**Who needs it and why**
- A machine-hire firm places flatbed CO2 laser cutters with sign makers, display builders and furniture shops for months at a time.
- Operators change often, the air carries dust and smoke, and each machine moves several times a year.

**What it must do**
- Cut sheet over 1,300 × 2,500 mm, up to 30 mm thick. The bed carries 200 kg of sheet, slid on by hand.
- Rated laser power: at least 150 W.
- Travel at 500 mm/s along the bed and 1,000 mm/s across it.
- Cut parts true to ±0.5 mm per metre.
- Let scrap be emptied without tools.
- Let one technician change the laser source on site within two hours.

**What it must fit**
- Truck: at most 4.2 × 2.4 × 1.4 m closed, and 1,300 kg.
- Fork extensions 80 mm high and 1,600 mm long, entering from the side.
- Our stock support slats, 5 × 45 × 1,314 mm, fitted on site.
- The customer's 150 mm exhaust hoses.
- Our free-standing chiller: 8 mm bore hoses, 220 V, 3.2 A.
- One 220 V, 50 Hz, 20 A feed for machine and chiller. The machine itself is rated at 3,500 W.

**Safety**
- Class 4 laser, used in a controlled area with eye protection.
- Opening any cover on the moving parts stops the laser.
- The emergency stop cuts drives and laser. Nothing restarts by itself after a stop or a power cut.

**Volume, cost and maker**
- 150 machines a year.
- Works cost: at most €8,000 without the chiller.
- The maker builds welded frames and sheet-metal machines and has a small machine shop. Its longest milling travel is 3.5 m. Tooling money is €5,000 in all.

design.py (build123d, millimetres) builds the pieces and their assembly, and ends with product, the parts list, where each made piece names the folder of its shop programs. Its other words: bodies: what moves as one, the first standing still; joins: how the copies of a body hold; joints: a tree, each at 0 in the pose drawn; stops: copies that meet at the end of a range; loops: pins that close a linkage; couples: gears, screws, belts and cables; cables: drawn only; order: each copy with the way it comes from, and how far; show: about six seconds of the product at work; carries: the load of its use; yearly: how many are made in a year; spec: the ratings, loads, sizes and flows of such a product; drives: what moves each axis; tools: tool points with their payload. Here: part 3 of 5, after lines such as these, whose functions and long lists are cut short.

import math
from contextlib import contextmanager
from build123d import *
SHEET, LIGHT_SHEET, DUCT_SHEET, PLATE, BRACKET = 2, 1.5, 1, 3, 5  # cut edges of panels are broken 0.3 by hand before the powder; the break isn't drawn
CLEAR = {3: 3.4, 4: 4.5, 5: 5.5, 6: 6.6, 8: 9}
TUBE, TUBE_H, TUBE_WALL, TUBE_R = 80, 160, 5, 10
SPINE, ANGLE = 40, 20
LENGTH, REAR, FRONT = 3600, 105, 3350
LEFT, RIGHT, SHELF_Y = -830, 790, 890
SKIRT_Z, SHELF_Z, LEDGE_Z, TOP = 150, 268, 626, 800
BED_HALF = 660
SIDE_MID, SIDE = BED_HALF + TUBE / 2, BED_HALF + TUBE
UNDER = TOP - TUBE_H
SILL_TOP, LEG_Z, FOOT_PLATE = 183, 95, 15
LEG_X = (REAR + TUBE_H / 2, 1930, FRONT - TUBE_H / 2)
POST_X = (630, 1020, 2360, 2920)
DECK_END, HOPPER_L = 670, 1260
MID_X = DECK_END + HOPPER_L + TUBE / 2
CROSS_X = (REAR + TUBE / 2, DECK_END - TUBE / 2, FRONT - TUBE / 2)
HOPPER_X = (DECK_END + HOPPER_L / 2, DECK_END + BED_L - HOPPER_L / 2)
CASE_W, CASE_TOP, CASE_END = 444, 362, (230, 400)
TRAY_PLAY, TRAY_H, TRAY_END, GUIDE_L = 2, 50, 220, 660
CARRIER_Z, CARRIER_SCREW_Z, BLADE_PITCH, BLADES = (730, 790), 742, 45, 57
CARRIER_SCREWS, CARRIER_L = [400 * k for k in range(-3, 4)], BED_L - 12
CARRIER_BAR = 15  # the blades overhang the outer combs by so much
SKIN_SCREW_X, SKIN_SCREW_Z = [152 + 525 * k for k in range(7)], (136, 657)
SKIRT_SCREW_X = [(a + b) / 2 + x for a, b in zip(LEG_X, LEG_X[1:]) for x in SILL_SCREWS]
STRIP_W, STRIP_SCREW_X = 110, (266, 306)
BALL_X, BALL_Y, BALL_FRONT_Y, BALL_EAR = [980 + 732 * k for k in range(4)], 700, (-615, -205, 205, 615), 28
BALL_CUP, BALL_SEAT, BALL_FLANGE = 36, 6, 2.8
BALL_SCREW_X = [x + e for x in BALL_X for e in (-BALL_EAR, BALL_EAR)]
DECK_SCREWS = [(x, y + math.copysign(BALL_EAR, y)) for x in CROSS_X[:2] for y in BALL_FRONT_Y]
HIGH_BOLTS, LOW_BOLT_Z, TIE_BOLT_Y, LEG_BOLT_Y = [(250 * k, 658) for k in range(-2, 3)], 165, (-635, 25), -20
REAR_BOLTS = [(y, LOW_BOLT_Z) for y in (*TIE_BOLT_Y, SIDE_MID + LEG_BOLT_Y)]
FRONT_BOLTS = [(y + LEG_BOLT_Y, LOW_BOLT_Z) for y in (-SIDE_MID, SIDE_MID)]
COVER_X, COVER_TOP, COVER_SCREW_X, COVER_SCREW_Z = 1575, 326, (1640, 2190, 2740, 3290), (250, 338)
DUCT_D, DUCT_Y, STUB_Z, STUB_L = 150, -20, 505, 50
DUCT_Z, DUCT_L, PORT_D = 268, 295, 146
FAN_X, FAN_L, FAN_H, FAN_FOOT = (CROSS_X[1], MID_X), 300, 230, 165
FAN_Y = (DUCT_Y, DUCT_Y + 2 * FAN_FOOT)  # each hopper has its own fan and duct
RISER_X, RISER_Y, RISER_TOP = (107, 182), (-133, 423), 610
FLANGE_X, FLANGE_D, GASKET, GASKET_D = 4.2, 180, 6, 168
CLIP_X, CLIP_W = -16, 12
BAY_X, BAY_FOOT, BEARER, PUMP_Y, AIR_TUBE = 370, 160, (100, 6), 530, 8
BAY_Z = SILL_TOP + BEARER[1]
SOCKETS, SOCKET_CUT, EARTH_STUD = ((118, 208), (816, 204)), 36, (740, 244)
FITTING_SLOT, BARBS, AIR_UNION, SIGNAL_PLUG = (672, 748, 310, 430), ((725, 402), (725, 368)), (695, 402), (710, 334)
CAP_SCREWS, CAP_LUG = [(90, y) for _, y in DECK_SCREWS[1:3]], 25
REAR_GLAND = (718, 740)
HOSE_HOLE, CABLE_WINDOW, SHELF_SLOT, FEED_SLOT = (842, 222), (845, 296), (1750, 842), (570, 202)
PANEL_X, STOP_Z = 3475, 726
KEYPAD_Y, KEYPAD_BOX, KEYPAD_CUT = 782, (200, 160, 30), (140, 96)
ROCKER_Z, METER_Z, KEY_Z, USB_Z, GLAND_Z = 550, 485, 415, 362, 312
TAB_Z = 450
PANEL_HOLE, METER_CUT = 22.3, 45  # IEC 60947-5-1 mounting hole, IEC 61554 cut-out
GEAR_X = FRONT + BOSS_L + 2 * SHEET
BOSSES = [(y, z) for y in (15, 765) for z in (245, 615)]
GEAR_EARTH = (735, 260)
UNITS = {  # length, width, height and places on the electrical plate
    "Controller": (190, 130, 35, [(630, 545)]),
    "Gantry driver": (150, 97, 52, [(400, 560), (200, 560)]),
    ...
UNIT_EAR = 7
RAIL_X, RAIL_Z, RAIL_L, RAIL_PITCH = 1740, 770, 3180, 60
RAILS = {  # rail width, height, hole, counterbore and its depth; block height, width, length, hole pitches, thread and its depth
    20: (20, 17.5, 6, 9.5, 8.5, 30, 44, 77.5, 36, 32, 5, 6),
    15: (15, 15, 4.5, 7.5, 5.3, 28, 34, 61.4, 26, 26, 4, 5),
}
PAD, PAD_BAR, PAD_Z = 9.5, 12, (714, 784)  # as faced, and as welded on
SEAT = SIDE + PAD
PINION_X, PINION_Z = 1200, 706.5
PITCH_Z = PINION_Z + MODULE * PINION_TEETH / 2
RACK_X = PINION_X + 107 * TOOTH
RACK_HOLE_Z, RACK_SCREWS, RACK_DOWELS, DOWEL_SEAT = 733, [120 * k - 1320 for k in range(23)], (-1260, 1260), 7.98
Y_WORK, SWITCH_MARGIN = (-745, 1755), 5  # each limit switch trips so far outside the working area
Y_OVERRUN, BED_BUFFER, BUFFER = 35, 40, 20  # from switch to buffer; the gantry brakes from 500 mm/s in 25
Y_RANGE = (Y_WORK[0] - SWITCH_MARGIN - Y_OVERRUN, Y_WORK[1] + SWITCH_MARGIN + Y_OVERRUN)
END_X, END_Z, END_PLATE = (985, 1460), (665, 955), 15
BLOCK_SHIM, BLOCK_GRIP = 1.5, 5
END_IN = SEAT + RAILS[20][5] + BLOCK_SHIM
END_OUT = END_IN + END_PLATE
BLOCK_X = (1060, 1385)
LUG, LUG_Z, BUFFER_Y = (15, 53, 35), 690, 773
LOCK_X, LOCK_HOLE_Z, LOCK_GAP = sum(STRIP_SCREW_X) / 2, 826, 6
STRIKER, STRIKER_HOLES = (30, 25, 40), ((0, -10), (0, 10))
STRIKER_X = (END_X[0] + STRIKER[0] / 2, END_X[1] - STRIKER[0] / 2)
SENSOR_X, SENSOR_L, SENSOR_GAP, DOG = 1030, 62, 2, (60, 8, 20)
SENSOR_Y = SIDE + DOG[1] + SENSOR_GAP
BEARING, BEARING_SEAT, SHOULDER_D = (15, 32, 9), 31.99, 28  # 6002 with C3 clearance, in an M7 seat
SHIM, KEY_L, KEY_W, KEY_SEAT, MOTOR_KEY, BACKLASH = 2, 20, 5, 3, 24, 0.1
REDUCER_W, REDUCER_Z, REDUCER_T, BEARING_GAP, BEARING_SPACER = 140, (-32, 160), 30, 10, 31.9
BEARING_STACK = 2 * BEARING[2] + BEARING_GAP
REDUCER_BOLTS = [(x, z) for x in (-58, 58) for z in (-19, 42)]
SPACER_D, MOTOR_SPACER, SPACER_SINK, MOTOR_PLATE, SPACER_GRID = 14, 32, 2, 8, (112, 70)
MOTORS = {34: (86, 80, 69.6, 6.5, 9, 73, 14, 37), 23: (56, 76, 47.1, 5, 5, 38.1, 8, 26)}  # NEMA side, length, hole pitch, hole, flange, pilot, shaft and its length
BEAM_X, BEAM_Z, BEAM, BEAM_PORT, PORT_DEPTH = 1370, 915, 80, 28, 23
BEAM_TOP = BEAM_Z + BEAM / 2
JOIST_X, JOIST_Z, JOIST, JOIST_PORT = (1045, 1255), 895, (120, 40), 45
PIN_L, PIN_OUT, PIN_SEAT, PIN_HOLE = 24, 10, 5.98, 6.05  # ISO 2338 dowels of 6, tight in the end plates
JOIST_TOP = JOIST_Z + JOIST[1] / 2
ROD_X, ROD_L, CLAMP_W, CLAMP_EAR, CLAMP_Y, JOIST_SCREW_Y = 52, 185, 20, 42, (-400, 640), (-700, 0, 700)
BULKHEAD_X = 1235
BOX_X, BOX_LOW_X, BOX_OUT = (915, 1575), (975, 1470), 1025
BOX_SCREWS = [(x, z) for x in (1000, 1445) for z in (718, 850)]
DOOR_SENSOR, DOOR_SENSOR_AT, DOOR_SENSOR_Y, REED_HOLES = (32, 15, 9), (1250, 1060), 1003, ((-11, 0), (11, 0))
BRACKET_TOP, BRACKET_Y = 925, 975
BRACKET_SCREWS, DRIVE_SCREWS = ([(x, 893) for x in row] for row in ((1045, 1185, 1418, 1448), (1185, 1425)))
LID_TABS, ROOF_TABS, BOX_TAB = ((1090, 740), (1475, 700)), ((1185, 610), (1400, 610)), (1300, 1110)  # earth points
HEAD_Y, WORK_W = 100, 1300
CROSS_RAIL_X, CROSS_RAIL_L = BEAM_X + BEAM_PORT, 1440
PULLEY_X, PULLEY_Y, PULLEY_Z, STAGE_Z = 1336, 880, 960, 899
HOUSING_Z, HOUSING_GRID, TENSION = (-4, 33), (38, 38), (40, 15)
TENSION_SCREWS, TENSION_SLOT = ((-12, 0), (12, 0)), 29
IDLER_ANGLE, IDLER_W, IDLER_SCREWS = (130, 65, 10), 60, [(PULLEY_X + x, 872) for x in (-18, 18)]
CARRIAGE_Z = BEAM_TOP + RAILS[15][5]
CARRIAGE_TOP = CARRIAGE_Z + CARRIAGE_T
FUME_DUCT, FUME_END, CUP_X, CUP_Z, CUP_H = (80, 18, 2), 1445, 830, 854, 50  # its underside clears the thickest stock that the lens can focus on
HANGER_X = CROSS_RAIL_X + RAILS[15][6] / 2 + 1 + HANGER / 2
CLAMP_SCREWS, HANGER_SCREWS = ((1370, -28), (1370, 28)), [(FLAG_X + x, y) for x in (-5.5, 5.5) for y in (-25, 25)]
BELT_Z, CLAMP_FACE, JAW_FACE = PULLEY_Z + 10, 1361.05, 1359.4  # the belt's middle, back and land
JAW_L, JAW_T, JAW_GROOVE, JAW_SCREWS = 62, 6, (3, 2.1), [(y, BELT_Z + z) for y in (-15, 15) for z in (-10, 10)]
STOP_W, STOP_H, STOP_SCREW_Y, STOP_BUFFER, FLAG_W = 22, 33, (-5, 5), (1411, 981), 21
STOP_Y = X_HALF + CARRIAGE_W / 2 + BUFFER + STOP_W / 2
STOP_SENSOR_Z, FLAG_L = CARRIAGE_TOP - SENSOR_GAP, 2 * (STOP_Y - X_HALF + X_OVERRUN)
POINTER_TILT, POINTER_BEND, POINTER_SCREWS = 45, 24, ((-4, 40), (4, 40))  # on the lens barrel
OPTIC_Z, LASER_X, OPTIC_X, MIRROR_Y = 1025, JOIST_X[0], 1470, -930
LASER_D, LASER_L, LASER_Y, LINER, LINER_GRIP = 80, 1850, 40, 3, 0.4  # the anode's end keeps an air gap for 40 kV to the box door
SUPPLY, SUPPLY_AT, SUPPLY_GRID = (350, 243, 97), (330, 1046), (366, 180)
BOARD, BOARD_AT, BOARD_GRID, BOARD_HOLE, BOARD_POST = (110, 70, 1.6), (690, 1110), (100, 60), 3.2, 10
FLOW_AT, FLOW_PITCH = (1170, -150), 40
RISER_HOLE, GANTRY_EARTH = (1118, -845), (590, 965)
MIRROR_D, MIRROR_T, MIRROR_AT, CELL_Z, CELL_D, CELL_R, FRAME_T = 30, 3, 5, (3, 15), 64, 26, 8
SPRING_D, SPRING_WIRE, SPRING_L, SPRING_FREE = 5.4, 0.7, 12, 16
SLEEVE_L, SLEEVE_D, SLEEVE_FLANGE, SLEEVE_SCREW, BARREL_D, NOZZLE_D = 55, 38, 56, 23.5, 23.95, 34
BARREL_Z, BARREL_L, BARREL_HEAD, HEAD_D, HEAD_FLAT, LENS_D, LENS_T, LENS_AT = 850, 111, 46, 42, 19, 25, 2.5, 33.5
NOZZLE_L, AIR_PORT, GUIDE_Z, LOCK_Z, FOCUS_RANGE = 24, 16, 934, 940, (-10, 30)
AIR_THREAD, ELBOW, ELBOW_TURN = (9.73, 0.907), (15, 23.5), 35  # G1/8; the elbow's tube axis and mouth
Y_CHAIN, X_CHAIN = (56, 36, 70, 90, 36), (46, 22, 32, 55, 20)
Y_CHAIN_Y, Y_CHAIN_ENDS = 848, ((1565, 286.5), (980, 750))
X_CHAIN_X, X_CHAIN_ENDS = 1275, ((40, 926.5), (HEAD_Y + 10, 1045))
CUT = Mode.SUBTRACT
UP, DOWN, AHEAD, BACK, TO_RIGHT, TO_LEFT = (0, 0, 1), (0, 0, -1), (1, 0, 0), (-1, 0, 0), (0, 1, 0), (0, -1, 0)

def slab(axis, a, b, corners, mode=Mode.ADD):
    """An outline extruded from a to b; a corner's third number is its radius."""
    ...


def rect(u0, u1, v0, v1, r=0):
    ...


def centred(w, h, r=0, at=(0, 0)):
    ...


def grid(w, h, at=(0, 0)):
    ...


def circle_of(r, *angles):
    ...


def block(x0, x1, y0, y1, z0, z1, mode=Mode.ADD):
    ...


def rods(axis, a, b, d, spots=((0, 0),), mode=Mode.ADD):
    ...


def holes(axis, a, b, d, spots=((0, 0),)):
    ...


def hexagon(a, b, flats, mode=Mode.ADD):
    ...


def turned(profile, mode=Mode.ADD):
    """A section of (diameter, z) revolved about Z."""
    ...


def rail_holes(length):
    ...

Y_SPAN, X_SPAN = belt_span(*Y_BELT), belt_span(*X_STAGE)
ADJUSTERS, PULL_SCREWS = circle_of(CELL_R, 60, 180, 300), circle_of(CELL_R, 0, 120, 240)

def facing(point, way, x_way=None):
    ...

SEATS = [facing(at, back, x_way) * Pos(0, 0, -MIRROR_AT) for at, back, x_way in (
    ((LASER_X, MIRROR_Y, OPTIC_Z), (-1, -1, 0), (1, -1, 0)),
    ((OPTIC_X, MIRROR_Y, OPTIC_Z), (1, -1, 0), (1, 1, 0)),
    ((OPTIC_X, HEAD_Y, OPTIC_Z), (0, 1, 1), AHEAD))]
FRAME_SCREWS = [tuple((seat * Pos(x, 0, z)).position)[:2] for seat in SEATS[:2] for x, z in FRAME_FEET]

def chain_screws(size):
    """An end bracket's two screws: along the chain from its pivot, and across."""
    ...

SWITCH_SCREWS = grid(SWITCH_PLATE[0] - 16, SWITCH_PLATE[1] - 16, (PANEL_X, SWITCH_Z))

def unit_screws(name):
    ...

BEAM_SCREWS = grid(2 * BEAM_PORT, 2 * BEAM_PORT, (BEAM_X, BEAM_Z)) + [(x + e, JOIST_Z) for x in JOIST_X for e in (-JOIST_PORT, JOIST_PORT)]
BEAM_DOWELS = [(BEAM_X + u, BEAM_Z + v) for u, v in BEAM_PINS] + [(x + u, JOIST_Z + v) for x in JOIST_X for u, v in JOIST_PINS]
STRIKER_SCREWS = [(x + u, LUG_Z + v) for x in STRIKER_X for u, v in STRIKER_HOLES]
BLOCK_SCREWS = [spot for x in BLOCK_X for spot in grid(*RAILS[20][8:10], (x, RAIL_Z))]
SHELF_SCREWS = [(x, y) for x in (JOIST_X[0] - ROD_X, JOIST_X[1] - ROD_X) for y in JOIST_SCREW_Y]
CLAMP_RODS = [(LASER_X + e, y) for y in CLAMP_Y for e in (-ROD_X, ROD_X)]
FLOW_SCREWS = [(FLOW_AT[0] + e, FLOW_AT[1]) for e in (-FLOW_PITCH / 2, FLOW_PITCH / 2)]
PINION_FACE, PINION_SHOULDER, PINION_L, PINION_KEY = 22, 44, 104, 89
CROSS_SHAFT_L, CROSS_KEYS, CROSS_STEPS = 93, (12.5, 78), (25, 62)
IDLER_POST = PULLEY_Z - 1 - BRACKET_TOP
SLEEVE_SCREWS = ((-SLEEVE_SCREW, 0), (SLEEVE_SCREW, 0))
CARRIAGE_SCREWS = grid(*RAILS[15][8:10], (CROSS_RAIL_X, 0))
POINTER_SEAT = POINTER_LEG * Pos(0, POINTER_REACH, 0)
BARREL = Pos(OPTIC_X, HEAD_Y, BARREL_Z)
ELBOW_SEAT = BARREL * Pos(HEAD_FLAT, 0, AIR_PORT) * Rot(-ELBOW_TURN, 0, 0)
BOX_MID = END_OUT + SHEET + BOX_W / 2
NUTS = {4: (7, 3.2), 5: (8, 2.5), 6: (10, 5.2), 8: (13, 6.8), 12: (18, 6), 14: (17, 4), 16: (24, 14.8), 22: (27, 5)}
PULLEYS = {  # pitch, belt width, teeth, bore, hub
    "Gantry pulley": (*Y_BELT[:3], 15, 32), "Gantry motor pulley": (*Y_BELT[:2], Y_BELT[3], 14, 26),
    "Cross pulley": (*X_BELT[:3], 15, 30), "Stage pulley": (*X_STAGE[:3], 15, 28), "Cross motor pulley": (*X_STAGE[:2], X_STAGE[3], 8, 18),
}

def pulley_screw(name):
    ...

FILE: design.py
def make_fan():
    half, top = FAN_L / 2, SILL_TOP + FAN_H
    with BuildPart() as part:
        block(-110, 110, -150, 150, SILL_TOP, top)
        block(-25, 25, -FAN_FOOT - 12, FAN_FOOT + 12, SILL_TOP, SILL_TOP + PLATE)
        rods("X", -half, half, DUCT_D, [(0, DUCT_Z)])
        block(-108, 108, -148, 148, SILL_TOP + 2, top - 2, CUT)
        holes("X", -half, half, PORT_D, [(0, DUCT_Z)])
        rods("Z", SILL_TOP, SILL_TOP + 8, 12, [(0, -FAN_FOOT), (0, FAN_FOOT)])
        holes("Z", SILL_TOP, SILL_TOP + 8, 6, [(0, -FAN_FOOT), (0, FAN_FOOT)])
        block(-40, -36, -30, 30, SILL_TOP, top)
        rods("X", -40, 50, 95, [(0, SILL_TOP + 110)])
        rods("X", 46, 50, 200, [(0, SILL_TOP + 110)])
        with Locations(facing((50, 0, SILL_TOP + 110), AHEAD)), PolarLocations(76, 8):
            Box(44, 2, 50, align=(Align.CENTER, Align.CENTER, Align.MIN))
    return part.part


PUMP_PORT, PUMP_CORD = (-135, 0, 90), (90, 25, 25)


def make_air_pump():
    with BuildPart() as part:
        slab("Z", 0, PLATE, centred(2 * BAY_FOOT + 24, BEARER[0]))
        holes("Z", 0, PLATE, CLEAR[6], [(-BAY_FOOT, 0), (BAY_FOOT, 0)])
        block(-70, 70, -40, 40, 0, 50)
        rods("X", -115, 115, 110, [PUMP_PORT[1:]])
        for k in range(-4, 5):
            rods("X", 20 * k - 3, 20 * k + 3, 135, [PUMP_PORT[1:]])
        rods("X", PUMP_PORT[0], 0, 15, [PUMP_PORT[1:]])
        rods("X", 0, PUMP_CORD[0], 14, [PUMP_CORD[1:]])  # cord grip
        holes("X", PUMP_PORT[0], PUMP_PORT[0] + 18, AIR_TUBE, [PUMP_PORT[1:]])
    return part.part


def make_unit(name):
    """A cased unit on two ears, with a row of screw terminals along its lower edge."""
    length, width, height, _ = UNITS[name]
    ear, poles = length / 2 + UNIT_EAR, int(length // 16)
    with BuildPart() as part:
        slab("Z", 0, height, centred(length, width, 2))
        slab("Z", 0, SHEET, centred(2 * ear + 12, min(width - 6, 40), 2))
        holes("Z", 0, SHEET, CLEAR[4], [(-ear, 0), (ear, 0)])
        block(4 - length / 2, length / 2 - 4, -width / 2, 12 - width / 2, height - 6, height, CUT)
        holes("Z", height - 9, height, 4.2, [(12 * k - 6 * (poles - 1), 6 - width / 2) for k in range(poles)])
        if width > 70:
            with Locations((0, 8, height)), GridLocations(12, 0, poles, 1):
                Box(4, width - 40, 4, mode=CUT)
    return part.part


def make_laser_supply():
    length, width, height = SUPPLY
    with BuildPart() as part:
        slab("Z", 0, height, centred(length, width, 2))
        slab("Z", 0, SHEET, centred(SUPPLY_GRID[0] + 14, SUPPLY_GRID[1] + 20, 2))
        holes("Z", 0, SHEET, CLEAR[4], grid(*SUPPLY_GRID))
        holes("X", length / 2, length / 2 - 3, 78, [(-55, height / 2), (55, height / 2)])  # fans
        rods("X", -length / 2, -length / 2 - 20, 16, [(70, 70)])  # 40 kV outlet
        block(-length / 2, -length / 2 - 12, -70, 20, 55, 70)  # mains, return and the six control terminals
    return part.part


NIPPLE_Y, NIPPLE_TOP, ELECTRODE_Y = 800, 62, 860


def make_laser_tube():
    """Gas jacket, water jacket and bore along z, with the water nipples toward +y."""
    end = LASER_L / 2 - 25
    with BuildPart() as part:
        turned([(12, -end), (40, -end), (40, 55 - end), (LASER_D, 80 - end), (LASER_D, end - 80), (40, end - 55), (40, end), (12, end)])
        turned([(36, 84 - end), (LASER_D - 5, 84 - end), (LASER_D - 5, end - 84), (36, end - 84)], CUT)
        rods("Y", 14, NIPPLE_TOP, 10, [(0, -NIPPLE_Y), (0, NIPPLE_Y)])
        turned([(16, 60 - end), (32, 60 - end), (32, end - 60), (16, end - 60)], CUT)
        holes("Y", 12, NIPPLE_TOP, 7, [(0, -NIPPLE_Y), (0, NIPPLE_Y)])
        rods("X", 18, 34, 3, [(0, -ELECTRODE_Y), (0, ELECTRODE_Y)])
    return part.part


def make_tube_cap():
    with BuildPart() as part:
        turned([(0, 0), (46, 0), (46, 10), (36, 10), (36, 25), (16, 25), (16, 15), (0, 15)])
    return part.part


def make_anode_boot():
    with BuildPart() as part:
        turned([(3.1, 20), (16, 20), (16, 42), (10, 52), (6.2, 52), (6.2, 33), (3.1, 33)])
    return part.part


def make_flow_switch():
    with BuildPart() as part:
        slab("Z", 0, PLATE, centred(FLOW_PITCH + 12, 20, 2))
        block(-13, 13, -25, 25, 0, 36)
        rods("Y", -45, 45, 10, [(0, 18)])
        holes("Y", -45, 45, 7, [(0, 18)])
        holes("Z", 0, PLATE, CLEAR[4], [(-FLOW_PITCH / 2, 0), (FLOW_PITCH / 2, 0)])
    return part.part


def make_thumb_screw(length, knob):
    with BuildPart() as part:
        turned([(0, 0), (3, 0), (5, 1), (5, length), (knob, length), (knob, length + 7), (0, length + 7)])
        holes("Z", length, length + 7, 1.4, circle_of(knob / 2, *range(15, 360, 30)))
    return part.part


def make_air_elbow():
    out, mouth = ELBOW
    with BuildPart() as part:
        rods("X", -5, 0, AIR_THREAD[0])
        rods("X", 0, out, 13)
        rods("Z", -7.5, mouth, 15, [(out, 0)])
        holes("X", -5, out, 5.6)
        holes("Z", -3.5, mouth, 6, [(out, 0)])
        holes("Z", 5, mouth, AIR_TUBE, [(out, 0)])
    return part.part


def make_air_union():
    with BuildPart() as part:
        turned([(0, -24), (14, -24), (14, 8), (12, 8), (12, 9), (15, 9), (15, 11), (0, 11)])
        hexagon(0, 6, 17)
        holes("Z", -24, 11, AIR_TUBE)
    return part.part


def make_hose_clip():
    with BuildPart() as part:
        rods("Z", 0, CLIP_W, DUCT_D + 1.6)
        block(-10, 10, DUCT_D / 2 - 1, DUCT_D / 2 + 10, 0, CLIP_W)
        rods("X", 10, 18, 8, [(DUCT_D / 2 + 5.5, CLIP_W / 2)])
        holes("Z", 0, CLIP_W, DUCT_D)
    return part.part


def make_pointer():
    with BuildPart() as part:
        turned([(0, -10), (5, -10), (5, -14), (15, -14), (15, 0), (12, 0), (12, 24), (0, 24)])
    return part.part


def panel_body(depth):
    """The M22 neck and contact block of a panel device; the panel's face is z = 0."""
    rods("Z", -12, 0, 22)
    slab("Z", -depth, -12, centred(15, 15, 1))


def make_emergency_stop():
    with BuildPart() as part:
        panel_body(45)
        turned([(0, 0), (60, 0), (60, 1.5), (29, 1.5), (29, 16), (40, 18), (40, 27), (30, 32), (0, 33)])
    return part.part


def make_key_switch():
    with BuildPart() as part:
        panel_body(45)
        turned([(0, 0), (30, 0), (28, 10), (0, 10)])
        slab("X", -1, 1, rect(-10, 10, 8, 36, 5))
    return part.part


def make_laser_switch():
    with BuildPart() as part:
        panel_body(40)
        turned([(0, 0), (30, 0), (29, 8), (23, 8), (23, 12), (0, 12)])
    return part.part


def make_milliammeter():
    with BuildPart() as part:
        snap_body(METER_CUT, METER_CUT, 35, SHEET)
        slab("Z", 0, 12, centred(48, 48, 3))
        slab("Z", 11, 12, centred(40, 28, 1), CUT)
    return part.part


def make_usb_socket():
    with BuildPart() as part:
        panel_body(30)
        rods("Z", 0, 4, 28)
        slab("Z", -6, 4, centred(12.5, 5.1), CUT)  # USB type A
    return part.part


def make_cord_gland():
    with BuildPart() as part:
        turned([(0, -12), (22, -12), (22, 5), (26, 5), (26, 20), (17, 27), (0, 27)])
        hexagon(0, 5, 27)
        holes("Z", -12, 27, 10)
    return part.part


def snap_body(w, h, depth, sheet):
    """A body that fills its cut-out, with a sprung barb on two sides."""
    slab("Z", -depth, 0, centred(w - 0.2, h - 0.2, 1))
    for side in (-1, 1):
        slab("Y", -5, 5, [(side * (w / 2 - 1), -sheet), (side * (w / 2 + 0.5), -sheet), (side * (w / 2 - 1), -sheet - 8)])


def make_keypad():
    w, h = KEYPAD_CUT
    with BuildPart() as part:
        snap_body(w, h, 22, LIGHT_SHEET)
        slab("Z", 0, 5, centred(w + 20, h + 14, 5))
        slab("Z", 4, 5, centred(56, 76, 1, (-40, 0)), CUT)
        with Locations((36, 0, 5)), GridLocations(18, 19, 4, 5):
            Box(12, 13, 2)
    return part.part


def make_mains_socket():
    with BuildPart() as part:
        snap_body(SOCKET_CUT, SOCKET_CUT, 22, SHEET)
        slab("Z", 0, 10, centred(52, 52, 6))
        for x, y in ((-8, -5), (8, -5), (0, 9)):
            block(x - 1, x + 1, y - 4, y + 4, 0, 10, CUT)
    return part.part


def make_hole_plug():
    with BuildPart() as part:
        turned([(0, 0), (15.5, 0), (15.5, -8), (17, -8), (18.8, -SHEET), (17.9, -SHEET), (17.9, 0), (23, 0), (20, 2), (0, 2.5)])
    return part.part


def make_hose_barb():
    with BuildPart() as part:
        turned([(0, -30), (8, -30), (9.5, -22), (8, -22), (8, -12), (12, -12), (12, 6), (8, 6), (8, 22), (9.5, 22), (8, 30), (9.5, 30), (8, 40), (0, 40)])
        hexagon(0, 8, 17)
        holes("Z", -30, 40, 6)
    return part.part


def make_signal_plug():
    with BuildPart() as part:
        turned([(0, -14), (12, -14), (12, 0), (17, 0), (17, 14), (14, 14), (14, 38), (9, 44), (0, 44)])
    return part.part


def make_earth_tab():
    with BuildPart() as part:
        rods("Z", 0, 1, 20)
        block(-3.15, 3.15, -0.4, 0.4, 0, 12)
    return part.part


def make_earth_stud():
    with BuildPart() as part:
        rods("Z", -13, 32, 8)
        hexagon(0, 6, 13)
        rods("Z", 14, 24, 16)
    return part.part


# Where each copy lies, in the order in which the machine is put together

PLACES, BODIES, JOINS, STEPS = {}, {"frame": []}, [], [[]]
HERE, SIDES, FAR = [Location()], (-1, 1), 2500


def lay(name, body, places):
    known = PLACES.setdefault(name, [])
    copies = [f"{name}-{len(known) + k + 1}" for k in range(len(places))]
    known += places
    BODIES.setdefault(body, []).extend(copies)
    return copies


def step(copies, way=UP, travel=FAR, **how):
    STEPS[-1].append({"put": list(copies), **({} if {"in_place", "path"} & set(how) else {"from": list(way), "travel": travel}), **how})
    return copies


def put(name, body, places, way=UP, travel=FAR, **how):
    return step(lay(name, body, places), way, travel, **how)


def fasten(name, body, way, at, spots, base=Location(), travel=70, **how):
    """Fasteners that bear on a face at this height, and come from the way it looks."""
    k = [abs(v) for v in way].index(1)
    places = [base * facing((*spot[:k], at, *spot[k:]), way) for spot in spots]
    return put(name, body, places, Plane(places[0]).z_dir, travel, **how)


def line_hole(name, body, point, way, x_way=None):
    put(name, body, [facing(point, way, x_way)], way, 20)


def join(kind, these, those):
    count = max(len(these), len(those))
    JOINS.extend([these[k * len(these) // count], those[k * len(those) // count], kind] for k in range(count))


@contextmanager
def group(name, way, travel=FAR, **how):
    STEPS.append([])
    yield
    steps = STEPS.pop()
    STEPS[-1].append({"group": name, "steps": steps})
    step(["@" + name], way, travel, **how)


def build_frame():
    """MIG-welded in a jig, with its drawer cases, hoppers and ducts; it is stress-relieved by vibration, straightened, faced on its rail pads, caulked and painted."""
    legs = put("Leg", "frame", [Pos(x, s * SIDE_MID) for s in SIDES for x in LEG_X])
    join("weld", put("Foot plate", "frame", [Pos(x, s * SIDE_MID, LEG_Z - FOOT_PLATE) for s in SIDES for x in LEG_X], DOWN), legs)
    sills = []
    for k, name in enumerate(("Rear sill", "Front sill")):
        sills.append(put(name, "frame", [Pos(sum(LEG_X[k:k + 2]) / 2, s * SIDE_MID) * Rot(0, 0, 90 - 90 * s) for s in SIDES]))
        join("weld", sills[k], legs[k:k + 2] + legs[k + 3:k + 5])
    ties = [put(name, "frame", [Pos(x, 0, SILL_TOP)]) for name, x in (
        ("Rear tie", CROSS_X[0]), ("Fan tie", FAN_X[0]), ("Tie", HOPPER_X[0]), ("Fan tie", FAN_X[1]), ("Tie", HOPPER_X[1]), ("Tie", CROSS_X[2]))]
    for bar, ends in zip(ties, (legs[::3], sills[0], sills[0], legs[1::3], sills[1], legs[2::3])):
        join("weld", bar, ends)
    join("weld", put("Bay bearer", "frame", [Pos(BAY_X, PUMP_Y, SILL_TOP)]), ties[0] + ties[1])
    cases = []
    for end, x, under, sill_pair in zip(("Rear", "Front"), HOPPER_X, (ties[2], ties[4]), sills):
        with group(f"{end.lower()} drawer case", UP):
            case = put(f"{end} drawer case", "frame", [Pos(x)])
            guides = [Pos(x + s * (CASE_W / 2 - SHEET), LEFT + 30 + GUIDE_L / 2, SILL_TOP + SHEET + TRAY_H + TRAY_PLAY) * Rot(0, 0, 90 + 90 * s) for s in SIDES]
            join("weld", put("Drawer guide", "frame", guides, DOWN), case)
            floor = put(f"{end} case floor", "frame", [Pos(x)], DOWN)
        join("weld", floor, case + under + sill_pair[:1])
        cases += case
    with group("riser", UP):
        riser, back = put("Riser body", "frame", HERE), put("Riser back", "frame", HERE, BACK)
        neck, flange = (fasten(name, "frame", BACK, x, [(DUCT_Y, STUB_Z)]) for name, x in (("Riser neck", RISER_X[0]), ("Riser flange", FLANGE_X + BRACKET)))
        join("weld", back + neck + flange, riser + back + neck)
    join("weld", riser, ties[0])
    for name, y in zip(("Duct", "Long duct"), FAN_Y):
        join("weld", put(name, "frame", [facing((RISER_X[1], y, DUCT_Z), AHEAD)]), riser)
    join("weld", put("Duct", "frame", [facing((x - CASE_W / 2, y, DUCT_Z), BACK) for x, y in zip(HOPPER_X, FAN_Y)]), cases)
    posts = put("Post", "frame", [Pos(x, s * SIDE_MID) for s in SIDES for x in POST_X])
    join("weld", posts, [sills[0][0], sills[1][0], sills[0][1], sills[1][1]])
    tubes = put("Left side tube", "frame", [Pos(0, -SIDE_MID)]) + put("Right side tube", "frame", [Pos(0, SIDE_MID)])
    join("weld", legs, tubes)
    join("weld", posts, tubes)
    cross = put("Cross tube", "frame", [Pos(x) * Rot(0, 0, 180 * (x > MID_X)) for x in CROSS_X]) + put("Tie", "frame", [Pos(MID_X, 0, UNDER + TUBE)])
    for tube in cross:
        join("weld", [tube], tubes)
    for x, carriers in zip(HOPPER_X, ((cross[1], cross[3]), (cross[3], cross[2]))):
        sides = put("Hopper side", "frame", [Pos(x, s * BED_HALF) * Rot(0, 0, 90 + 90 * s) for s in SIDES])
        ends = put("Hopper end", "frame", [Pos(x + s * HOPPER_L / 2) * Rot(0, 0, 90 * s) for s in SIDES])
        join("weld", sides + ends, [*tubes, *carriers])
        join("weld", sides * 2, ends)
    join("weld", put("Spine", "frame", [Pos(MID_X)]), cross[1:])
    join("weld", put("Cap lug", "frame", [Pos(0, y, TOP - SHEET) for _, y in CAP_SCREWS], BACK), cross[:1])
    for s, tube, limit in zip(SIDES, tubes, Y_WORK):
        lugs = [x + travel + e * (BED_BUFFER + LUG[0] / 2) for x, travel, e in zip(END_X, Y_RANGE, SIDES)]
        dog = SENSOR_X + limit + s * (SWITCH_MARGIN + DOG[0] / 2)  # one a side: home at the rear left, the far limit at the front right
        join("weld", put("Carrier bar", "frame", [Pos(MID_X, s * (BED_HALF - CARRIER_BAR / 2), CARRIER_SCREW_Z)]), [tube])
        join("weld", put("Rail pad", "frame", [Pos(RAIL_X, s * (SIDE + PAD / 2))], (0, s, 0)), [tube])
        join("weld", put("Stop lug", "frame", [Pos(x, s * SIDE, LUG_Z) * Rot(0, 0, 90 - 90 * s) for x in lugs], (0, s, 0)), [tube])
        join("weld", put("Limit dog", "frame", [Pos(dog, s * (SIDE + DOG[1] / 2), LUG_Z)], (0, s, 0)), [tube])
    spots = [(x, s * SIDE_MID) for s in SIDES for x in LEG_X]
    fasten("Nut M16", "frame", DOWN, LEG_Z - FOOT_PLATE, spots)
    put("Levelling foot", "frame", [Pos(*spot) for spot in spots], DOWN)


def fit_bed():
    fans = put("Exhaust fan", "frame", [Pos(FAN_X[0], FAN_Y[0])], path=[[0, 0, 30], [0, -400, 0], [-200, 0, 0], [0, 0, 1000]])
    fans += put("Exhaust fan", "frame", [Pos(FAN_X[1], FAN_Y[1])], path=[[0, -785, 0], [195, 0, 0], [0, -700, 0]])
    fasten("Cap screw M6x12", "frame", DOWN, SILL_TOP - TUBE_WALL, [(x, y + s * FAN_FOOT) for x, y in zip(FAN_X, FAN_Y) for s in SIDES], travel=100)
    bands = put("Duct band", "frame", [facing((x + s * (FAN_L / 2 - 25), y, DUCT_Z), (s, 0, 0)) for x, y in zip(FAN_X, FAN_Y) for s in SIDES], in_place="opened")
    join("clamp", bands, fans)
    join("clamp", bands, ["Duct-1", "Duct-2", "Long duct-1", "Duct-3"])
    join("glue", put("Riser gasket", "frame", [facing((FLANGE_X, DUCT_Y, STUB_Z), BACK)], BACK), ["Riser flange-1"])
    put("Air pump", "frame", [Pos(BAY_X, PUMP_Y, BAY_Z)])
    fasten("Cap screw M6x10", "frame", UP, BAY_Z + PLATE, [(BAY_X + s * BAY_FOOT, PUMP_Y) for s in SIDES])
    for y, s in ((CARRIER_BAR - BED_HALF, 1), (-SPINE / 2, -1), (BED_HALF - CARRIER_BAR, -1)):
        put("Blade carrier", "frame", [Pos(MID_X, y + s * PLATE / 2)])
        fasten("Button screw M5x10", "frame", (0, s, 0), y + s * PLATE, [(MID_X + x, CARRIER_SCREW_Z) for x in CARRIER_SCREWS])
    put("Left skin", "frame", HERE, TO_LEFT)
    with group("right skin", TO_RIGHT):
        join("weld", put("Right skin", "frame", HERE), put("Chain shelf", "frame", HERE, TO_RIGHT))
    line_hole("Shelf grommet", "frame", (*SHELF_SLOT, SHELF_Z), UP, AHEAD)
    for s, pad in zip(SIDES, ("Rail pad-1", "Rail pad-2")):
        out = (0, s, 0)
        fasten("Button screw M5x10", "frame", out, s * (SIDE + SHEET), [(x, SKIN_SCREW_Z[1]) for x in SKIN_SCREW_X] + [(x, SKIN_SCREW_Z[0]) for x in SKIRT_SCREW_X])
        blocks = lay("Bed rail block", "gantry", [facing((x, s * SEAT, RAIL_Z), out, way) for x, way in zip(BLOCK_X, (BACK, AHEAD))])
        step(lay("Bed rail", "frame", [facing((RAIL_X, s * SEAT, RAIL_Z), out, AHEAD)]) + blocks, out)
        for front, how in ((True, {}), (False, {"aside": {copy: [RAIL_L / 3, 0, 0] for copy in blocks}})):
            fasten("Cap screw M5x16", "frame", out, s * (SEAT + RAILS[20][1] - RAILS[20][4]), [(RAIL_X + x, RAIL_Z) for x in rail_holes(RAIL_L) if (x > 0) == front], **how)
        put("Rack", "frame", [Pos(RACK_X, s * SEAT, PITCH_Z) * Rot(0, 0, 90 - 90 * s)], out)
        fasten("Cap screw M6x20", "frame", out, s * (SEAT + 12), [(RACK_X + x, RACK_HOLE_Z) for x in RACK_SCREWS])
        join("press", fasten("Dowel 8x30", "frame", out, s * (SIDE + 1), [(RACK_X + x, RACK_HOLE_Z) for x in RACK_DOWELS]), [pad])
        fasten("Bed buffer", "frame", AHEAD, END_X[0] + Y_RANGE[0] - BED_BUFFER, [(s * BUFFER_Y, LUG_Z)])
        fasten("Bed buffer", "frame", BACK, END_X[1] + Y_RANGE[1] + BED_BUFFER, [(s * BUFFER_Y, LUG_Z)])
    put("Deck", "frame", HERE)
    fasten("Button screw M5x10", "frame", UP, TOP, DECK_SCREWS)
    put("Rail cover", "frame", [Pos(0, 0, TOP + SHEET / 2) * Rot(90 - 90 * s, 0, 0) for s in SIDES])
    put("Ball seat", "frame", [Pos(x, s * BALL_Y, TOP + SHEET) for s in SIDES for x in BALL_X])
    put("Ball unit", "frame", [Pos(x, s * BALL_Y, TOP + SHEET + BALL_SEAT) for s in SIDES for x in BALL_X])
    put("Transport lock", "frame", [Pos(LOCK_X) * Rot(0, 0, 90 - 90 * s) for s in SIDES])
    fasten("Button screw M5x16", "frame", UP, TOP + SHEET + BRACKET, [(x, s * BALL_Y) for s in SIDES for x in STRIP_SCREW_X])
    fasten("Button screw M5x16", "frame", UP, TOP + SHEET + BALL_SEAT + BALL_FLANGE, [(x, s * BALL_Y) for s in SIDES for x in BALL_SCREW_X])


def fit_rear_cap():
    with group("rear cap", BACK):
        panel = put("Rear panel", "frame", HERE)
        join("weld", put("Fitting plate", "frame", HERE, AHEAD), panel)
        wrap = put("Rear wrap", "frame", HERE, AHEAD)
        join("weld", wrap, panel)
        join("weld", put("Rear wall", "frame", HERE, AHEAD), wrap + panel)
        fasten("Hose barb", "frame", BACK, 20 - SHEET, BARBS)  # flow and return of the chiller, which stands free behind the machine
        fasten("Air union", "frame", BACK, 20 - SHEET, [AIR_UNION])  # the air tube is moved over from the pump to this for a compressor
        fasten("Union nut", "frame", AHEAD, 20, [AIR_UNION], path=[[45, 0, 0], [0, -200, 0], [200, 0, 0]])
        fasten("Signal plug", "frame", BACK, 20 - SHEET, [SIGNAL_PLUG])
        fasten("Thin nut M12", "frame", AHEAD, 20, [*BARBS, SIGNAL_PLUG], path=[[45, 0, 0], [0, -200, 0], [200, 0, 0]])
        fasten("Cord gland", "frame", BACK, 0, [REAR_GLAND])
        fasten("Panel nut", "frame", AHEAD, SHEET, [REAR_GLAND], path=[[45, 0, 0], [0, -200, -200], [200, 0, 0]])
        fasten("Earth stud", "frame", BACK, 0, [EARTH_STUD])
        fasten("Nut M8", "frame", AHEAD, SHEET, [EARTH_STUD])
        join("snap", put("Mains socket", "frame", [facing((0, *at), BACK, TO_LEFT) for at in SOCKETS], BACK), panel)
        line_hole("Hose grommet", "frame", (REAR, *HOSE_HOLE), AHEAD)
    fasten("Button screw M5x10", "frame", BACK, REAR - SHEET, HIGH_BOLTS + REAR_BOLTS, travel=300)
    fasten("Button screw M5x10", "frame", UP, TOP, CAP_SCREWS)
    join("snap", fasten("Hole plug", "frame", BACK, 0, REAR_BOLTS), panel)

def fit_cabinet():
    with group("front cabinet", AHEAD):
        wall, wrap = put("Cabinet wall", "frame", HERE), put("Cabinet wrap", "frame", HERE)
        join("weld", wall, wrap + fasten("Plate boss", "frame", AHEAD, FRONT + SHEET, BOSSES))
        join("weld", put("Cabinet frame", "frame", [Pos(LENGTH - 2 * SHEET)], AHEAD), wall + wrap)
        console = put("Keypad box", "frame", [Pos(PANEL_X, KEYPAD_Y, TOP + KEYPAD_BOX[2])])
        join("weld", console, wrap)
        line_hole("Window grommet", "frame", (FRONT, *CABLE_WINDOW), BACK, TO_RIGHT)
        line_hole("Feed grommet", "frame", (FRONT, *FEED_SLOT), BACK, TO_RIGHT)
        line_hole("Keypad grommet", "frame", (PANEL_X, KEYPAD_Y, TOP - SHEET), DOWN)
    fasten("Button screw M5x10", "frame", AHEAD, FRONT + SHEET, HIGH_BOLTS + FRONT_BOLTS, travel=300)
    put("Ball seat", "frame", [Pos(CROSS_X[2], y, TOP) * Rot(0, 0, 90) for y in BALL_FRONT_Y])
    put("Ball unit", "frame", [Pos(CROSS_X[2], y, TOP + BALL_SEAT) * Rot(0, 0, 90) for y in BALL_FRONT_Y])
    fasten("Button screw M5x16", "frame", UP, TOP + BALL_SEAT + BALL_FLANGE, [(CROSS_X[2], y + s * BALL_EAR) for y in BALL_FRONT_Y for s in SIDES])
    join("snap", put("Keypad", "frame", PLACES["Keypad box"][:]), console)
    with group("switch plate", TO_RIGHT):
        join("weld", put("Switch plate", "frame", [Pos(0, SHELF_Y)]), fasten("Earth tab", "frame", TO_LEFT, SHELF_Y, [(PANEL_X, TAB_Z)]))
    fasten("Tapping screw", "frame", TO_RIGHT, SHELF_Y + SHEET, SWITCH_SCREWS)
    for name, y, z in (("Emergency stop", 0, STOP_Z), ("Laser switch", SHEET, ROCKER_Z), ("Key switch", SHEET, KEY_Z), ("USB socket", SHEET, USB_Z), ("Cord gland", SHEET, GLAND_Z)):
        put(name, "frame", [facing((PANEL_X, SHELF_Y + y, z), TO_RIGHT, BACK)], TO_RIGHT)
        fasten("Panel nut", "frame", TO_LEFT, SHELF_Y + y - SHEET, [(PANEL_X, z)])
    join("snap", put("Milliammeter", "frame", [facing((PANEL_X, SHELF_Y + SHEET, METER_Z), TO_RIGHT, BACK)], TO_RIGHT), ["Switch plate-1"])
    with group("electrical plate", AHEAD):
        put("Electrical plate", "frame", [Pos(GEAR_X)])
        for name, (*_, spots) in UNITS.items():
            put(name, "frame", [facing((GEAR_X, *at), AHEAD, TO_RIGHT) for at in spots], AHEAD)
        fasten("Tapping screw", "frame", AHEAD, GEAR_X + SHEET, [spot for name in UNITS for spot in unit_screws(name)])
        fasten("Earth stud", "frame", AHEAD, GEAR_X, [GEAR_EARTH])
        fasten("Nut M8", "frame", BACK, GEAR_X - SHEET, [GEAR_EARTH])
    fasten("Cap screw M6x12", "frame", AHEAD, GEAR_X, BOSSES)


def fit_bearing(body, place, way):
    outer, inner = lay("Bearing outer ring", "gantry", [place]), lay("Bearing inner ring", body, [place])
    return step(outer + inner, way)


def press_bearings(bearings, housing, shaft):
    for rings in bearings:
        join("press", rings, housing + shaft)


def fit_pulley(name, body, place, way):
    pulley = put(name, body, [place], way)
    fasten("Set screw M4x6", body, TO_RIGHT, PULLEYS[name][3] / 2 + 6 - 0.5 * (PULLEYS[name][3] == 8), [(0, pulley_screw(name))], place, 30)
    return pulley


def fit_key(body, shaft, d, z):
    put("Key", body, [shaft * Pos(d / 2, 0, z)], Plane(shaft).x_dir, 30)


def fit_reducer(s, side):
    """It is built on the bench with its motor. The bearings are pressed onto the shaft by their inner rings, then into the body by their outer rings."""
    out, inward, turning = (0, s, 0), (0, -s, 0), f"{side} pinion"
    base = facing((PINION_X, s * END_OUT, PINION_Z), out, (-s, 0, 0))
    belt = base * Pos(0, 0, BEARING_STACK + 2 * SHIM) * Rot(0, 0, 90)
    shaft = base * Pos(0, 0, -PINION_SHOULDER) * Rot(0, 0, 90)
    motor = base * Pos(0, Y_SPAN, REDUCER_T - SPACER_SINK + MOTOR_SPACER + MOTOR_PLATE)
    with group(f"{side} reducer", None, path=[[0, 50 * s, 0], [0, 0, 30], [0, 600 * s, 0]]):
        housing = put("Reducer body", "gantry", [base])
        with group(f"{side} pinion shaft", inward):
            pinion = put("Pinion shaft", turning, [shaft])
            bearings = [fit_bearing(turning, base, out)]
            put("Inner spacer", turning, [base * Pos(0, 0, BEARING[2])], out)
            put("Bearing spacer", "gantry", [base * Pos(0, 0, BEARING[2])], out)
            bearings.append(fit_bearing(turning, base * Pos(0, 0, BEARING_STACK - BEARING[2]), out))
        press_bearings(bearings, housing, pinion)
        fasten("Set screw M4x6", "gantry", TO_LEFT, -BEARING_SPACER / 2 - 6, [(0, BEARING_STACK / 2)], base)
        for z in (BEARING_STACK, BEARING_STACK + SHIM):
            put("Shim", turning, [base * Pos(0, 0, z)], out)
        fit_key(turning, shaft, BEARING[0], PINION_KEY)
        fit_pulley("Gantry pulley", turning, belt, out)
        fasten("Motor spacer", "gantry", UP, REDUCER_T - SPACER_SINK, grid(*SPACER_GRID, (0, Y_SPAN)), base)
        with group(f"{side} motor", out):
            put("Motor plate", "gantry", [motor * Pos(0, 0, -MOTOR_PLATE)])
            rotor = motor * Rot(0, 0, 90) * Rot(180, 0, 0)
            step(lay("Gantry motor", "gantry", [motor * Rot(0, 0, 90 * s) * Rot(180, 0, 0)]) + lay("Gantry rotor", f"{side} rotor", [rotor]), out)
            fasten("Cap screw M6x16", "gantry", UP, MOTORS[34][4], grid(MOTORS[34][2], MOTORS[34][2]), motor)
            fit_key(f"{side} rotor", rotor, MOTORS[34][6], MOTOR_KEY)
            fit_pulley("Gantry motor pulley", f"{side} rotor", belt * Pos(Y_SPAN), inward)
        fasten("Cap screw M6x55", "gantry", UP, 0, grid(*SPACER_GRID), motor)
        put("Gantry belt", "gantry", [belt], in_place="wound")  # it is endless, and goes over both pulleys as the motor goes on
    fasten("Cap screw M8x45", "gantry", UP, REDUCER_T, REDUCER_BOLTS, base)


def fit_gantry():
    """The cap, button and set screws on gantry and head, and those of fans and pump, go in with medium threadlocker."""
    with group("bridge", UP):  # pinned and screwed on the bench, then lowered over the blocks with the shims' thickness to spare
        put("Cross beam", "gantry", [Pos(BEAM_X, 0, BEAM_Z)])
        put("Tube beam", "gantry", [Pos(JOIST_X[0], 0, JOIST_Z)])
        put("Chain beam", "gantry", [Pos(JOIST_X[1], 0, JOIST_Z)])
        for s, side in zip(SIDES, ("Left", "Right")):
            with group(f"{side.lower()} end plate", (0, s, 0)):
                plate = put(f"{side} end plate", "gantry", [Pos(0, s * END_IN)])
                join("press", fasten("Dowel 6x24", "gantry", (0, -s, 0), s * (END_IN + PIN_L - PIN_OUT), BEAM_DOWELS), plate)
            fasten("Cap screw M8x25", "gantry", (0, s, 0), s * (END_IN + 6), BEAM_SCREWS)
    for s, side in zip(SIDES, ("Left", "Right")):
        out = (0, s, 0)
        for e, block_x, striker_x in zip(SIDES, BLOCK_X, STRIKER_X):
            put("Block shim", "gantry", [facing((block_x, s * (END_IN - BLOCK_SHIM), RAIL_Z), out, AHEAD)], path=[[150 * e, 0, 0], [0, 0, 400]])
            put("Striker", "gantry", [Pos(striker_x, s * (END_IN - STRIKER[1] / 2), LUG_Z)], path=[[60 * e, 0, 0], [0, 300 * s, 0]])
        fasten("Cap screw M5x12", "gantry", out, s * (END_IN + BLOCK_GRIP), BLOCK_SCREWS)
        fasten("Cap screw M5x20", "gantry", out, s * (END_IN + BLOCK_GRIP), STRIKER_SCREWS)
        fasten("Proximity switch", "gantry", out, s * SENSOR_Y, [(SENSOR_X, LUG_Z)])
        fasten("Thin nut M12", "gantry", out, s * END_OUT, [(SENSOR_X, LUG_Z)])
        sensor = Pos(DOOR_SENSOR_AT[0], s * DOOR_SENSOR_Y, DOOR_SENSOR_AT[1]) * Rot(0, 0, 90 - 90 * s)
        with group(f"{side.lower()} box", out):
            wall = put("Box wall", "gantry", [Pos(0, s * (END_OUT + SHEET / 2))])
            join("weld", fasten("Earth tab", "gantry", out, s * (END_OUT + SHEET), [BOX_TAB]), wall)
            if s > 0:
                join("weld", put("Chain ledge", "gantry", HERE, out), wall)
            wraps = put(f"{side} box hood", "gantry", [Pos(0, s * BOX_MID)], out) + put(f"{side} box skirt", "gantry", [Pos(0, s * BOX_MID)], out)
            join("weld", wraps, wall)
            with group(f"{side.lower()} box frame", out):
                frame = put("Box frame", "gantry", [Pos(0, s * (BOX_OUT - 1.5 * SHEET))])
                join("weld", put("Sensor bracket", "gantry", [sensor], (0, -s, 0)), frame)
            join("weld", wraps, frame)
        fasten("Cap screw M6x12", "gantry", out, s * (END_OUT + SHEET), BOX_SCREWS)
        put("Door sensor", "gantry", [sensor * Rot(-90, 0, 0)], out)
        fasten("Cap screw M3x12", "gantry", TO_RIGHT, DOOR_SENSOR[2], REED_HOLES, sensor)
        fit_reducer(s, side.lower())


BELT_LOOP = Pos(PULLEY_X, PULLEY_Y, PULLEY_Z) * Rot(0, 0, -90)


def fit_cross_drive():
    seat = Pos(PULLEY_X, PULLEY_Y, BRACKET_TOP)
    shaft = Pos(PULLEY_X, PULLEY_Y, STAGE_Z - 3) * Rot(0, 0, -90)
    stage = Pos(PULLEY_X, PULLEY_Y, STAGE_Z) * Rot(0, 0, 180)
    motor = Pos(PULLEY_X - X_SPAN, PULLEY_Y, BRACKET_TOP) * Rot(180, 0, 0)
    with group("cross drive", TO_RIGHT):
        housing = put("Bearing housing", "gantry", [seat])
        with group("cross shaft and bearing", DOWN):  # the lower bearing is pressed on by its inner ring to a depth stop, then into the housing by its outer ring
            spindle = put("Cross shaft", "cross shaft", [shaft])
            lower = fit_bearing("cross shaft", seat * Pos(0, 0, HOUSING_Z[0]), DOWN)
        upper = fit_bearing("cross shaft", seat * Pos(0, 0, HOUSING_Z[1] - BEARING[2]), UP)  # pressed by both rings, with the shaft's end and the housing on a stepped anvil
        press_bearings([lower, upper], housing, spindle)
        put("Drive bracket", "gantry", HERE, DOWN)
        fasten("Cap screw M4x12", "gantry", UP, 6, grid(*HOUSING_GRID), seat)
        for name, z, shim, key, way in zip(("Stage pulley", "Cross pulley"), (STAGE_Z, PULLEY_Z), (HOUSING_Z[0] - SHIM, HOUSING_Z[1]), CROSS_KEYS, (DOWN, UP)):
            put("Shim", "cross shaft", [seat * Pos(0, 0, shim)], way)
            fit_key("cross shaft", shaft, BEARING[0], key)
            fit_pulley(name, "cross shaft", BELT_LOOP * Pos(0, 0, z - PULLEY_Z), way)
        step(lay("Cross motor", "gantry", [motor * Rot(0, 0, 90)]) + lay("Cross rotor", "cross rotor", [motor]))
        fasten("Cap screw M4x16", "gantry", DOWN, -MOTORS[23][4], grid(MOTORS[23][2], MOTORS[23][2]), motor)
        fasten("Lock nut M4", "gantry", UP, BRACKET, grid(MOTORS[23][2], MOTORS[23][2]), motor)
        fit_pulley("Cross motor pulley", "cross rotor", stage * Pos(X_SPAN), DOWN)
        put("Stage belt", "gantry", [stage], in_place="wound")  # it is endless, and is slipped over both pulleys
    fasten("Cap screw M6x16", "gantry", TO_RIGHT, END_OUT + BRACKET, DRIVE_SCREWS)
    post, tension = Pos(PULLEY_X, -PULLEY_Y, BRACKET_TOP), Pos(PULLEY_X, -PULLEY_Y - TENSION[0], BRACKET_TOP)
    with group("idler", TO_LEFT):
        put("Idler bracket", "gantry", [Pos(PULLEY_X, -END_OUT, BRACKET_TOP) * Rot(180, 0, 0)])
        put("Tension block", "gantry", [tension])
        fasten("Cap screw M4x16", "gantry", DOWN, -IDLER_ANGLE[2], TENSION_SCREWS, tension)
        put("Idler post", "gantry", [post])
        fasten("Cap screw M8x20", "gantry", DOWN, -IDLER_ANGLE[2], [(0, 0)], post)
        put("Nut M5", "gantry", [tension * facing((0, 6, TENSION[1]), TO_RIGHT)])  # locks the tension screw
        fasten("Hex screw M5x45", "gantry", TO_LEFT, -6, [(0, TENSION[1])], tension)
        step(lay("Idler core", "gantry", [BELT_LOOP * Pos(2 * PULLEY_Y)]) + lay("Idler", "idler", [BELT_LOOP * Pos(2 * PULLEY_Y)]))
        fasten("Cap screw M8x35", "gantry", UP, IDLER_POST + 22, [(0, 0)], post)
    fasten("Cap screw M6x20", "gantry", TO_LEFT, -END_OUT - IDLER_ANGLE[2], IDLER_SCREWS)
    with group("mirror bracket", TO_LEFT):
        put("Mirror bracket", "gantry", HERE)
        line_hole("Bracket grommet", "gantry", (*RISER_HOLE, BRACKET_TOP), UP)
        put("Mirror frame", "gantry", SEATS[:2])
        fasten("Cap screw M4x12", "gantry", DOWN, BRACKET_TOP - BRACKET, FRAME_SCREWS)
        for seat in SEATS[:2]:
            fit_mirror("gantry", seat)
    fasten("Cap screw M6x16", "gantry", TO_LEFT, -END_OUT - BRACKET, BRACKET_SCREWS)


def fit_mirror(body, seat):
    for name, z, spots in (("Mirror cell", 0, [(0, 0)]), ("Mirror", MIRROR_AT, [(0, 0)]), ("Mirror ring", MIRROR_AT + MIRROR_T, [(0, 0)]), ("Thin nut M5", CELL_Z[1], ADJUSTERS),
                           ("Mirror adjuster", 0, ADJUSTERS), ("Mirror spring", CELL_Z[1], PULL_SCREWS), ("Cap screw M3x35", CELL_Z[1] + SPRING_L, PULL_SCREWS)):
        put(name, body, [seat * Pos(*at, z) for at in spots], Plane(seat).z_dir, 70)


def fit_head():
    head, optic = Pos(0, HEAD_Y), Pos(OPTIC_X, HEAD_Y)
    step(lay("Cross rail", "gantry", [Pos(CROSS_RAIL_X, 0, BEAM_TOP) * Rot(0, 0, 90)]) + lay("Cross rail block", "head", [Pos(CROSS_RAIL_X, HEAD_Y, BEAM_TOP) * Rot(0, 0, 90)]))
    for left, how in ((True, {}), (False, {"aside": {"Cross rail block-1": [0, -CROSS_RAIL_L / 3, 0]}})):
        fasten("Cap screw M4x20", "gantry", UP, BEAM_TOP + RAILS[15][1] - RAILS[15][4], [(CROSS_RAIL_X, y) for y in rail_holes(CROSS_RAIL_L) if (y < 0) == left], **how)
    with group("head", UP):
        put("Carriage", "head", [head * Pos(0, 0, CARRIAGE_Z)])
        put("Mirror block", "head", [optic * Pos(0, 0, OPTIC_Z)])
        put("Sleeve", "head", [optic * Pos(0, 0, CARRIAGE_Z)], DOWN)
        fasten("Cap screw M4x20", "head", DOWN, CARRIAGE_Z - 4, SLEEVE_SCREWS, optic)
        fit_mirror("head", SEATS[2])
        put("Belt clamp", "head", [head], DOWN)
        put("Chain arm", "head", [head])
        fasten("Cap screw M4x20", "head", UP, CARRIAGE_TOP + SHEET, CLAMP_SCREWS, head)
        for name, z, flip in (("Lens barrel", 0, 0), ("Lens", LENS_AT, 0), ("Lens washer", LENS_AT - 1, 0), ("Lens ring", LENS_AT - 1, 180), ("Nozzle", 0, 0)):
            put(name, "barrel", [BARREL * Pos(0, 0, z) * Rot(flip, 0, 0)], DOWN)
        put("Air elbow", "barrel", [ELBOW_SEAT], AHEAD)
        fasten("Cap screw M3x8", "head", TO_LEFT, -SLEEVE_D / 2, [(0, GUIDE_Z)], optic)
        fasten("Focus screw", "head", AHEAD, BARREL_D / 2, [(0, LOCK_Z)], optic)
        with group("pointer", TO_RIGHT):
            put("Pointer bracket", "barrel", [BARREL])
            put("Red pointer", "barrel", [BARREL * POINTER_SEAT], -Plane(POINTER_SEAT).z_dir)
            fasten("Thin nut M12", "barrel", UP, PLATE, [(0, 0)], BARREL * POINTER_SEAT)
        fasten("Cap screw M3x8", "barrel", TO_RIGHT, HEAD_FLAT + PLATE, POINTER_SCREWS, BARREL)
    fasten("Cap screw M4x12", "head", UP, CARRIAGE_TOP, CARRIAGE_SCREWS, head)
    put("Cross belt", "gantry", [BELT_LOOP], in_place="threaded")
    put("Belt jaw", "head", [head], path=[[-4, 0, 0], [0, -150, 0], [0, 0, 400]])
    put("Cap screw M3x12", "head", [head * facing((JAW_FACE - JAW_T, *at), BACK) for at in JAW_SCREWS], BACK, 30)
    with group("fume duct", None, path=[[0, 0, -10], [0, -150, 0], [0, 0, -25], [800, 0, 0], [0, 0, 900]]):
        duct, cup = put("Fume duct", "head", [head]), put("Fume cup", "head", [head * Pos(CUP_X, 0, CUP_Z)], BACK)
        join("weld", put("Cup floor", "head", [head * Pos(CUP_X, 0, CUP_Z)], DOWN), cup + duct)
        hanger = put("Fume hanger", "head", [head])
        join("weld", duct, cup + hanger)
        join("weld", put("Hanger cap", "head", [head]), hanger)
        for s in SIDES:
            join("weld", put("Duct cheek", "head", [head * Pos(0, s * (FUME_DUCT[0] + PLATE) / 2)], (0, s, 0)), duct + hanger)
    put("Limit flag", "head", [head * Pos(0, 0, CARRIAGE_TOP)])
    fasten("Cap screw M5x20", "head", UP, CARRIAGE_TOP + PLATE, HANGER_SCREWS, head)
    for s, side in zip(SIDES, ("left", "right")):
        with group(f"{side} cross stop", UP):
            put("Cross stop", "gantry", [Pos(0, s * STOP_Y)])
            fasten("Buffer", "gantry", (0, -s, 0), s * (STOP_Y - STOP_W / 2), [STOP_BUFFER])
            fasten("Proximity switch", "gantry", DOWN, STOP_SENSOR_Z, [(HANGER_X, s * STOP_Y)])
            fasten("Thin nut M12", "gantry", DOWN, BEAM_TOP, [(HANGER_X, s * STOP_Y)])
        fasten("Cap screw M5x40", "gantry", UP, BEAM_TOP + STOP_H, [(CROSS_RAIL_X, s * STOP_Y + e) for e in STOP_SCREW_Y])


def fit_laser():
    with group("tube shelf", UP):
        put("Tube shelf", "gantry", HERE)
        put("Laser supply", "gantry", [facing((BULKHEAD_X, *SUPPLY_AT), BACK, TO_LEFT)])
        fasten("Tapping screw", "gantry", BACK, BULKHEAD_X - SHEET, grid(*SUPPLY_GRID, SUPPLY_AT))
        put("Flow switch", "gantry", [Pos(*FLOW_AT, JOIST_TOP + SHEET)])
        fasten("Tapping screw", "gantry", UP, JOIST_TOP + SHEET + PLATE, FLOW_SCREWS)
        fasten("Earth stud", "gantry", BACK, BULKHEAD_X, [GANTRY_EARTH])
        fasten("Nut M8", "gantry", AHEAD, BULKHEAD_X + SHEET, [GANTRY_EARTH])
        fasten("Board post", "gantry", BACK, BULKHEAD_X, grid(*BOARD_GRID, BOARD_AT))
        fasten("Cap screw M3x5", "gantry", AHEAD, BULKHEAD_X + SHEET, grid(*BOARD_GRID, BOARD_AT))
        put("Junction board", "gantry", [facing((BULKHEAD_X - BOARD_POST, *BOARD_AT), BACK, TO_LEFT)], BACK)
        fasten("Cap screw M3x5", "gantry", BACK, BULKHEAD_X - BOARD_POST - BOARD[2], grid(*BOARD_GRID, BOARD_AT))
    fasten("Button screw M5x10", "gantry", UP, JOIST_TOP + SHEET, SHELF_SCREWS)
    put("Height rod", "gantry", [Pos(*at, JOIST_Z + ROD_L + 5) for at in CLAMP_RODS])
    put("Nut M8", "gantry", [Pos(*at, JOIST_TOP + SHEET) for at in CLAMP_RODS])
    put("Nut M8", "gantry", [Pos(*at, OPTIC_Z - CLAMP_EAR - NUTS[8][1]) for at in CLAMP_RODS])
    saddles = put("Tube clamp", "gantry", [facing((LASER_X, y, OPTIC_Z), TO_RIGHT, AHEAD) for y in CLAMP_Y])
    axis = facing((LASER_X, LASER_Y, OPTIC_Z), TO_LEFT, AHEAD)
    tube = lay("Laser tube", "gantry", [axis])
    caps = lay("Tube cap", "gantry", [axis * Rot(a, 0, 0) * Pos(0, 0, LASER_L / 2 - 25) for a in (0, 180)])
    step(tube + caps, TO_RIGHT)
    join("glue", caps, tube)
    join("glue", put("Anode boot", "gantry", [facing((LASER_X, LASER_Y + ELECTRODE_Y, OPTIC_Z), AHEAD)], AHEAD, 30), tube)  # potted with silicone
    liners = put("Tube liner", "gantry", [facing((LASER_X, y - CLAMP_W / 2, OPTIC_Z), TO_RIGHT) for y in CLAMP_Y], in_place="wound")
    join("clamp", put("Tube clamp", "gantry", [facing((LASER_X, y, OPTIC_Z), TO_LEFT, AHEAD) for y in CLAMP_Y]), liners)
    join("clamp", saddles, liners)
    join("clamp", liners, tube)
    put("Nut M8", "gantry", [Pos(*at, OPTIC_Z + CLAMP_EAR) for at in CLAMP_RODS])


def chain_headings(size, ends, travel):
    """Each link's heading: back along its tray, round the loop, and up to the moving end."""
    pitch, _, _, radius, count = size
    (u0, z0), (u1, z1) = ends

    def headings(flat, slope):
        return [max(slope, math.pi - max(s - flat, 0) / radius) - max(0, slope - (count * pitch - s) / radius) for s in ((k + 0.5) * pitch for k in range(count))]

    def miss(flat, slope):
        return Vector(u0 - u1 - travel, z0 - z1) + Vector(*(pitch * sum(map(f, headings(flat, slope))) for f in (math.cos, math.sin)))

    flat = (count * pitch - (u1 + travel - u0) - math.pi * radius) / 2
    slope = math.atan2(z1 - z0 - 2 * radius, count * pitch - flat - math.pi * radius)
    for _ in range(12):
        now = miss(flat, slope)
        a, b = (miss(flat + 0.01, slope) - now) / 0.01, (miss(flat, slope + 0.0001) - now) / 0.0001
        flat, slope = flat - now.cross(b).Z / a.cross(b).Z, slope - a.cross(now).Z / a.cross(b).Z
    return [math.degrees(a) for a in headings(flat, slope)]


CHAINS = {  # size, ends, the plane that it rolls in, and the bodies at its two ends
    "Side": (Y_CHAIN, Y_CHAIN_ENDS, Pos(0, Y_CHAIN_Y), "frame", "gantry"),
    "Head": (X_CHAIN, X_CHAIN_ENDS, Pos(X_CHAIN_X) * Rot(0, 0, 90), "gantry", "head"),
}


def chain_pose(name, travel):
    """How far each pivot has turned when the moving end has gone so far; the first and the last take up what is left."""
    bends = [[a - b for a, b in zip(h, h[1:-1])] for h in (chain_headings(*CHAINS[name][:2], t) for t in (0, travel))]
    return {f"{name.lower()} chain {k}": round(b - a, 3) for k, (a, b) in enumerate(zip(*bends), 2)}


def fit_chain(name):
    size, ends, plane, *bodies = CHAINS[name]
    for piece, body, (u, z) in zip(("anchor", "fork"), bodies, ends):
        put(f"{name} chain {piece}", body, [plane * Pos(u, 0, z)], **({"path": [[0, 0, 3], [40, 0, 0], [0, 400, 0]]} if name == "Side" else {}))
        fasten("Cap screw M4x10" if body == "gantry" else "Tapping screw", body, UP, 2.5 - size[1] / 2, chain_screws(size), plane * Pos(u, 0, z))
    pivot = Pos(ends[0][0], 0, ends[0][1])
    for k, heading in enumerate(chain_headings(size, ends, 0)):
        put(f"{name} chain link", f"{name.lower()} link {k + 1}", [plane * pivot * Rot(0, -heading, 0)], in_place="opened")  # it comes ready linked
        pivot = Pos((pivot * Rot(0, -heading, 0) * Pos(size[0])).position)


def fit_cable_cover():
    put("Cable cover", "frame", HERE, TO_RIGHT)
    for y, z in zip((SHELF_Y, RIGHT), COVER_SCREW_Z):
        fasten("Tapping screw", "frame", TO_RIGHT, y + SHEET, [(x, z) for x in COVER_SCREW_X])
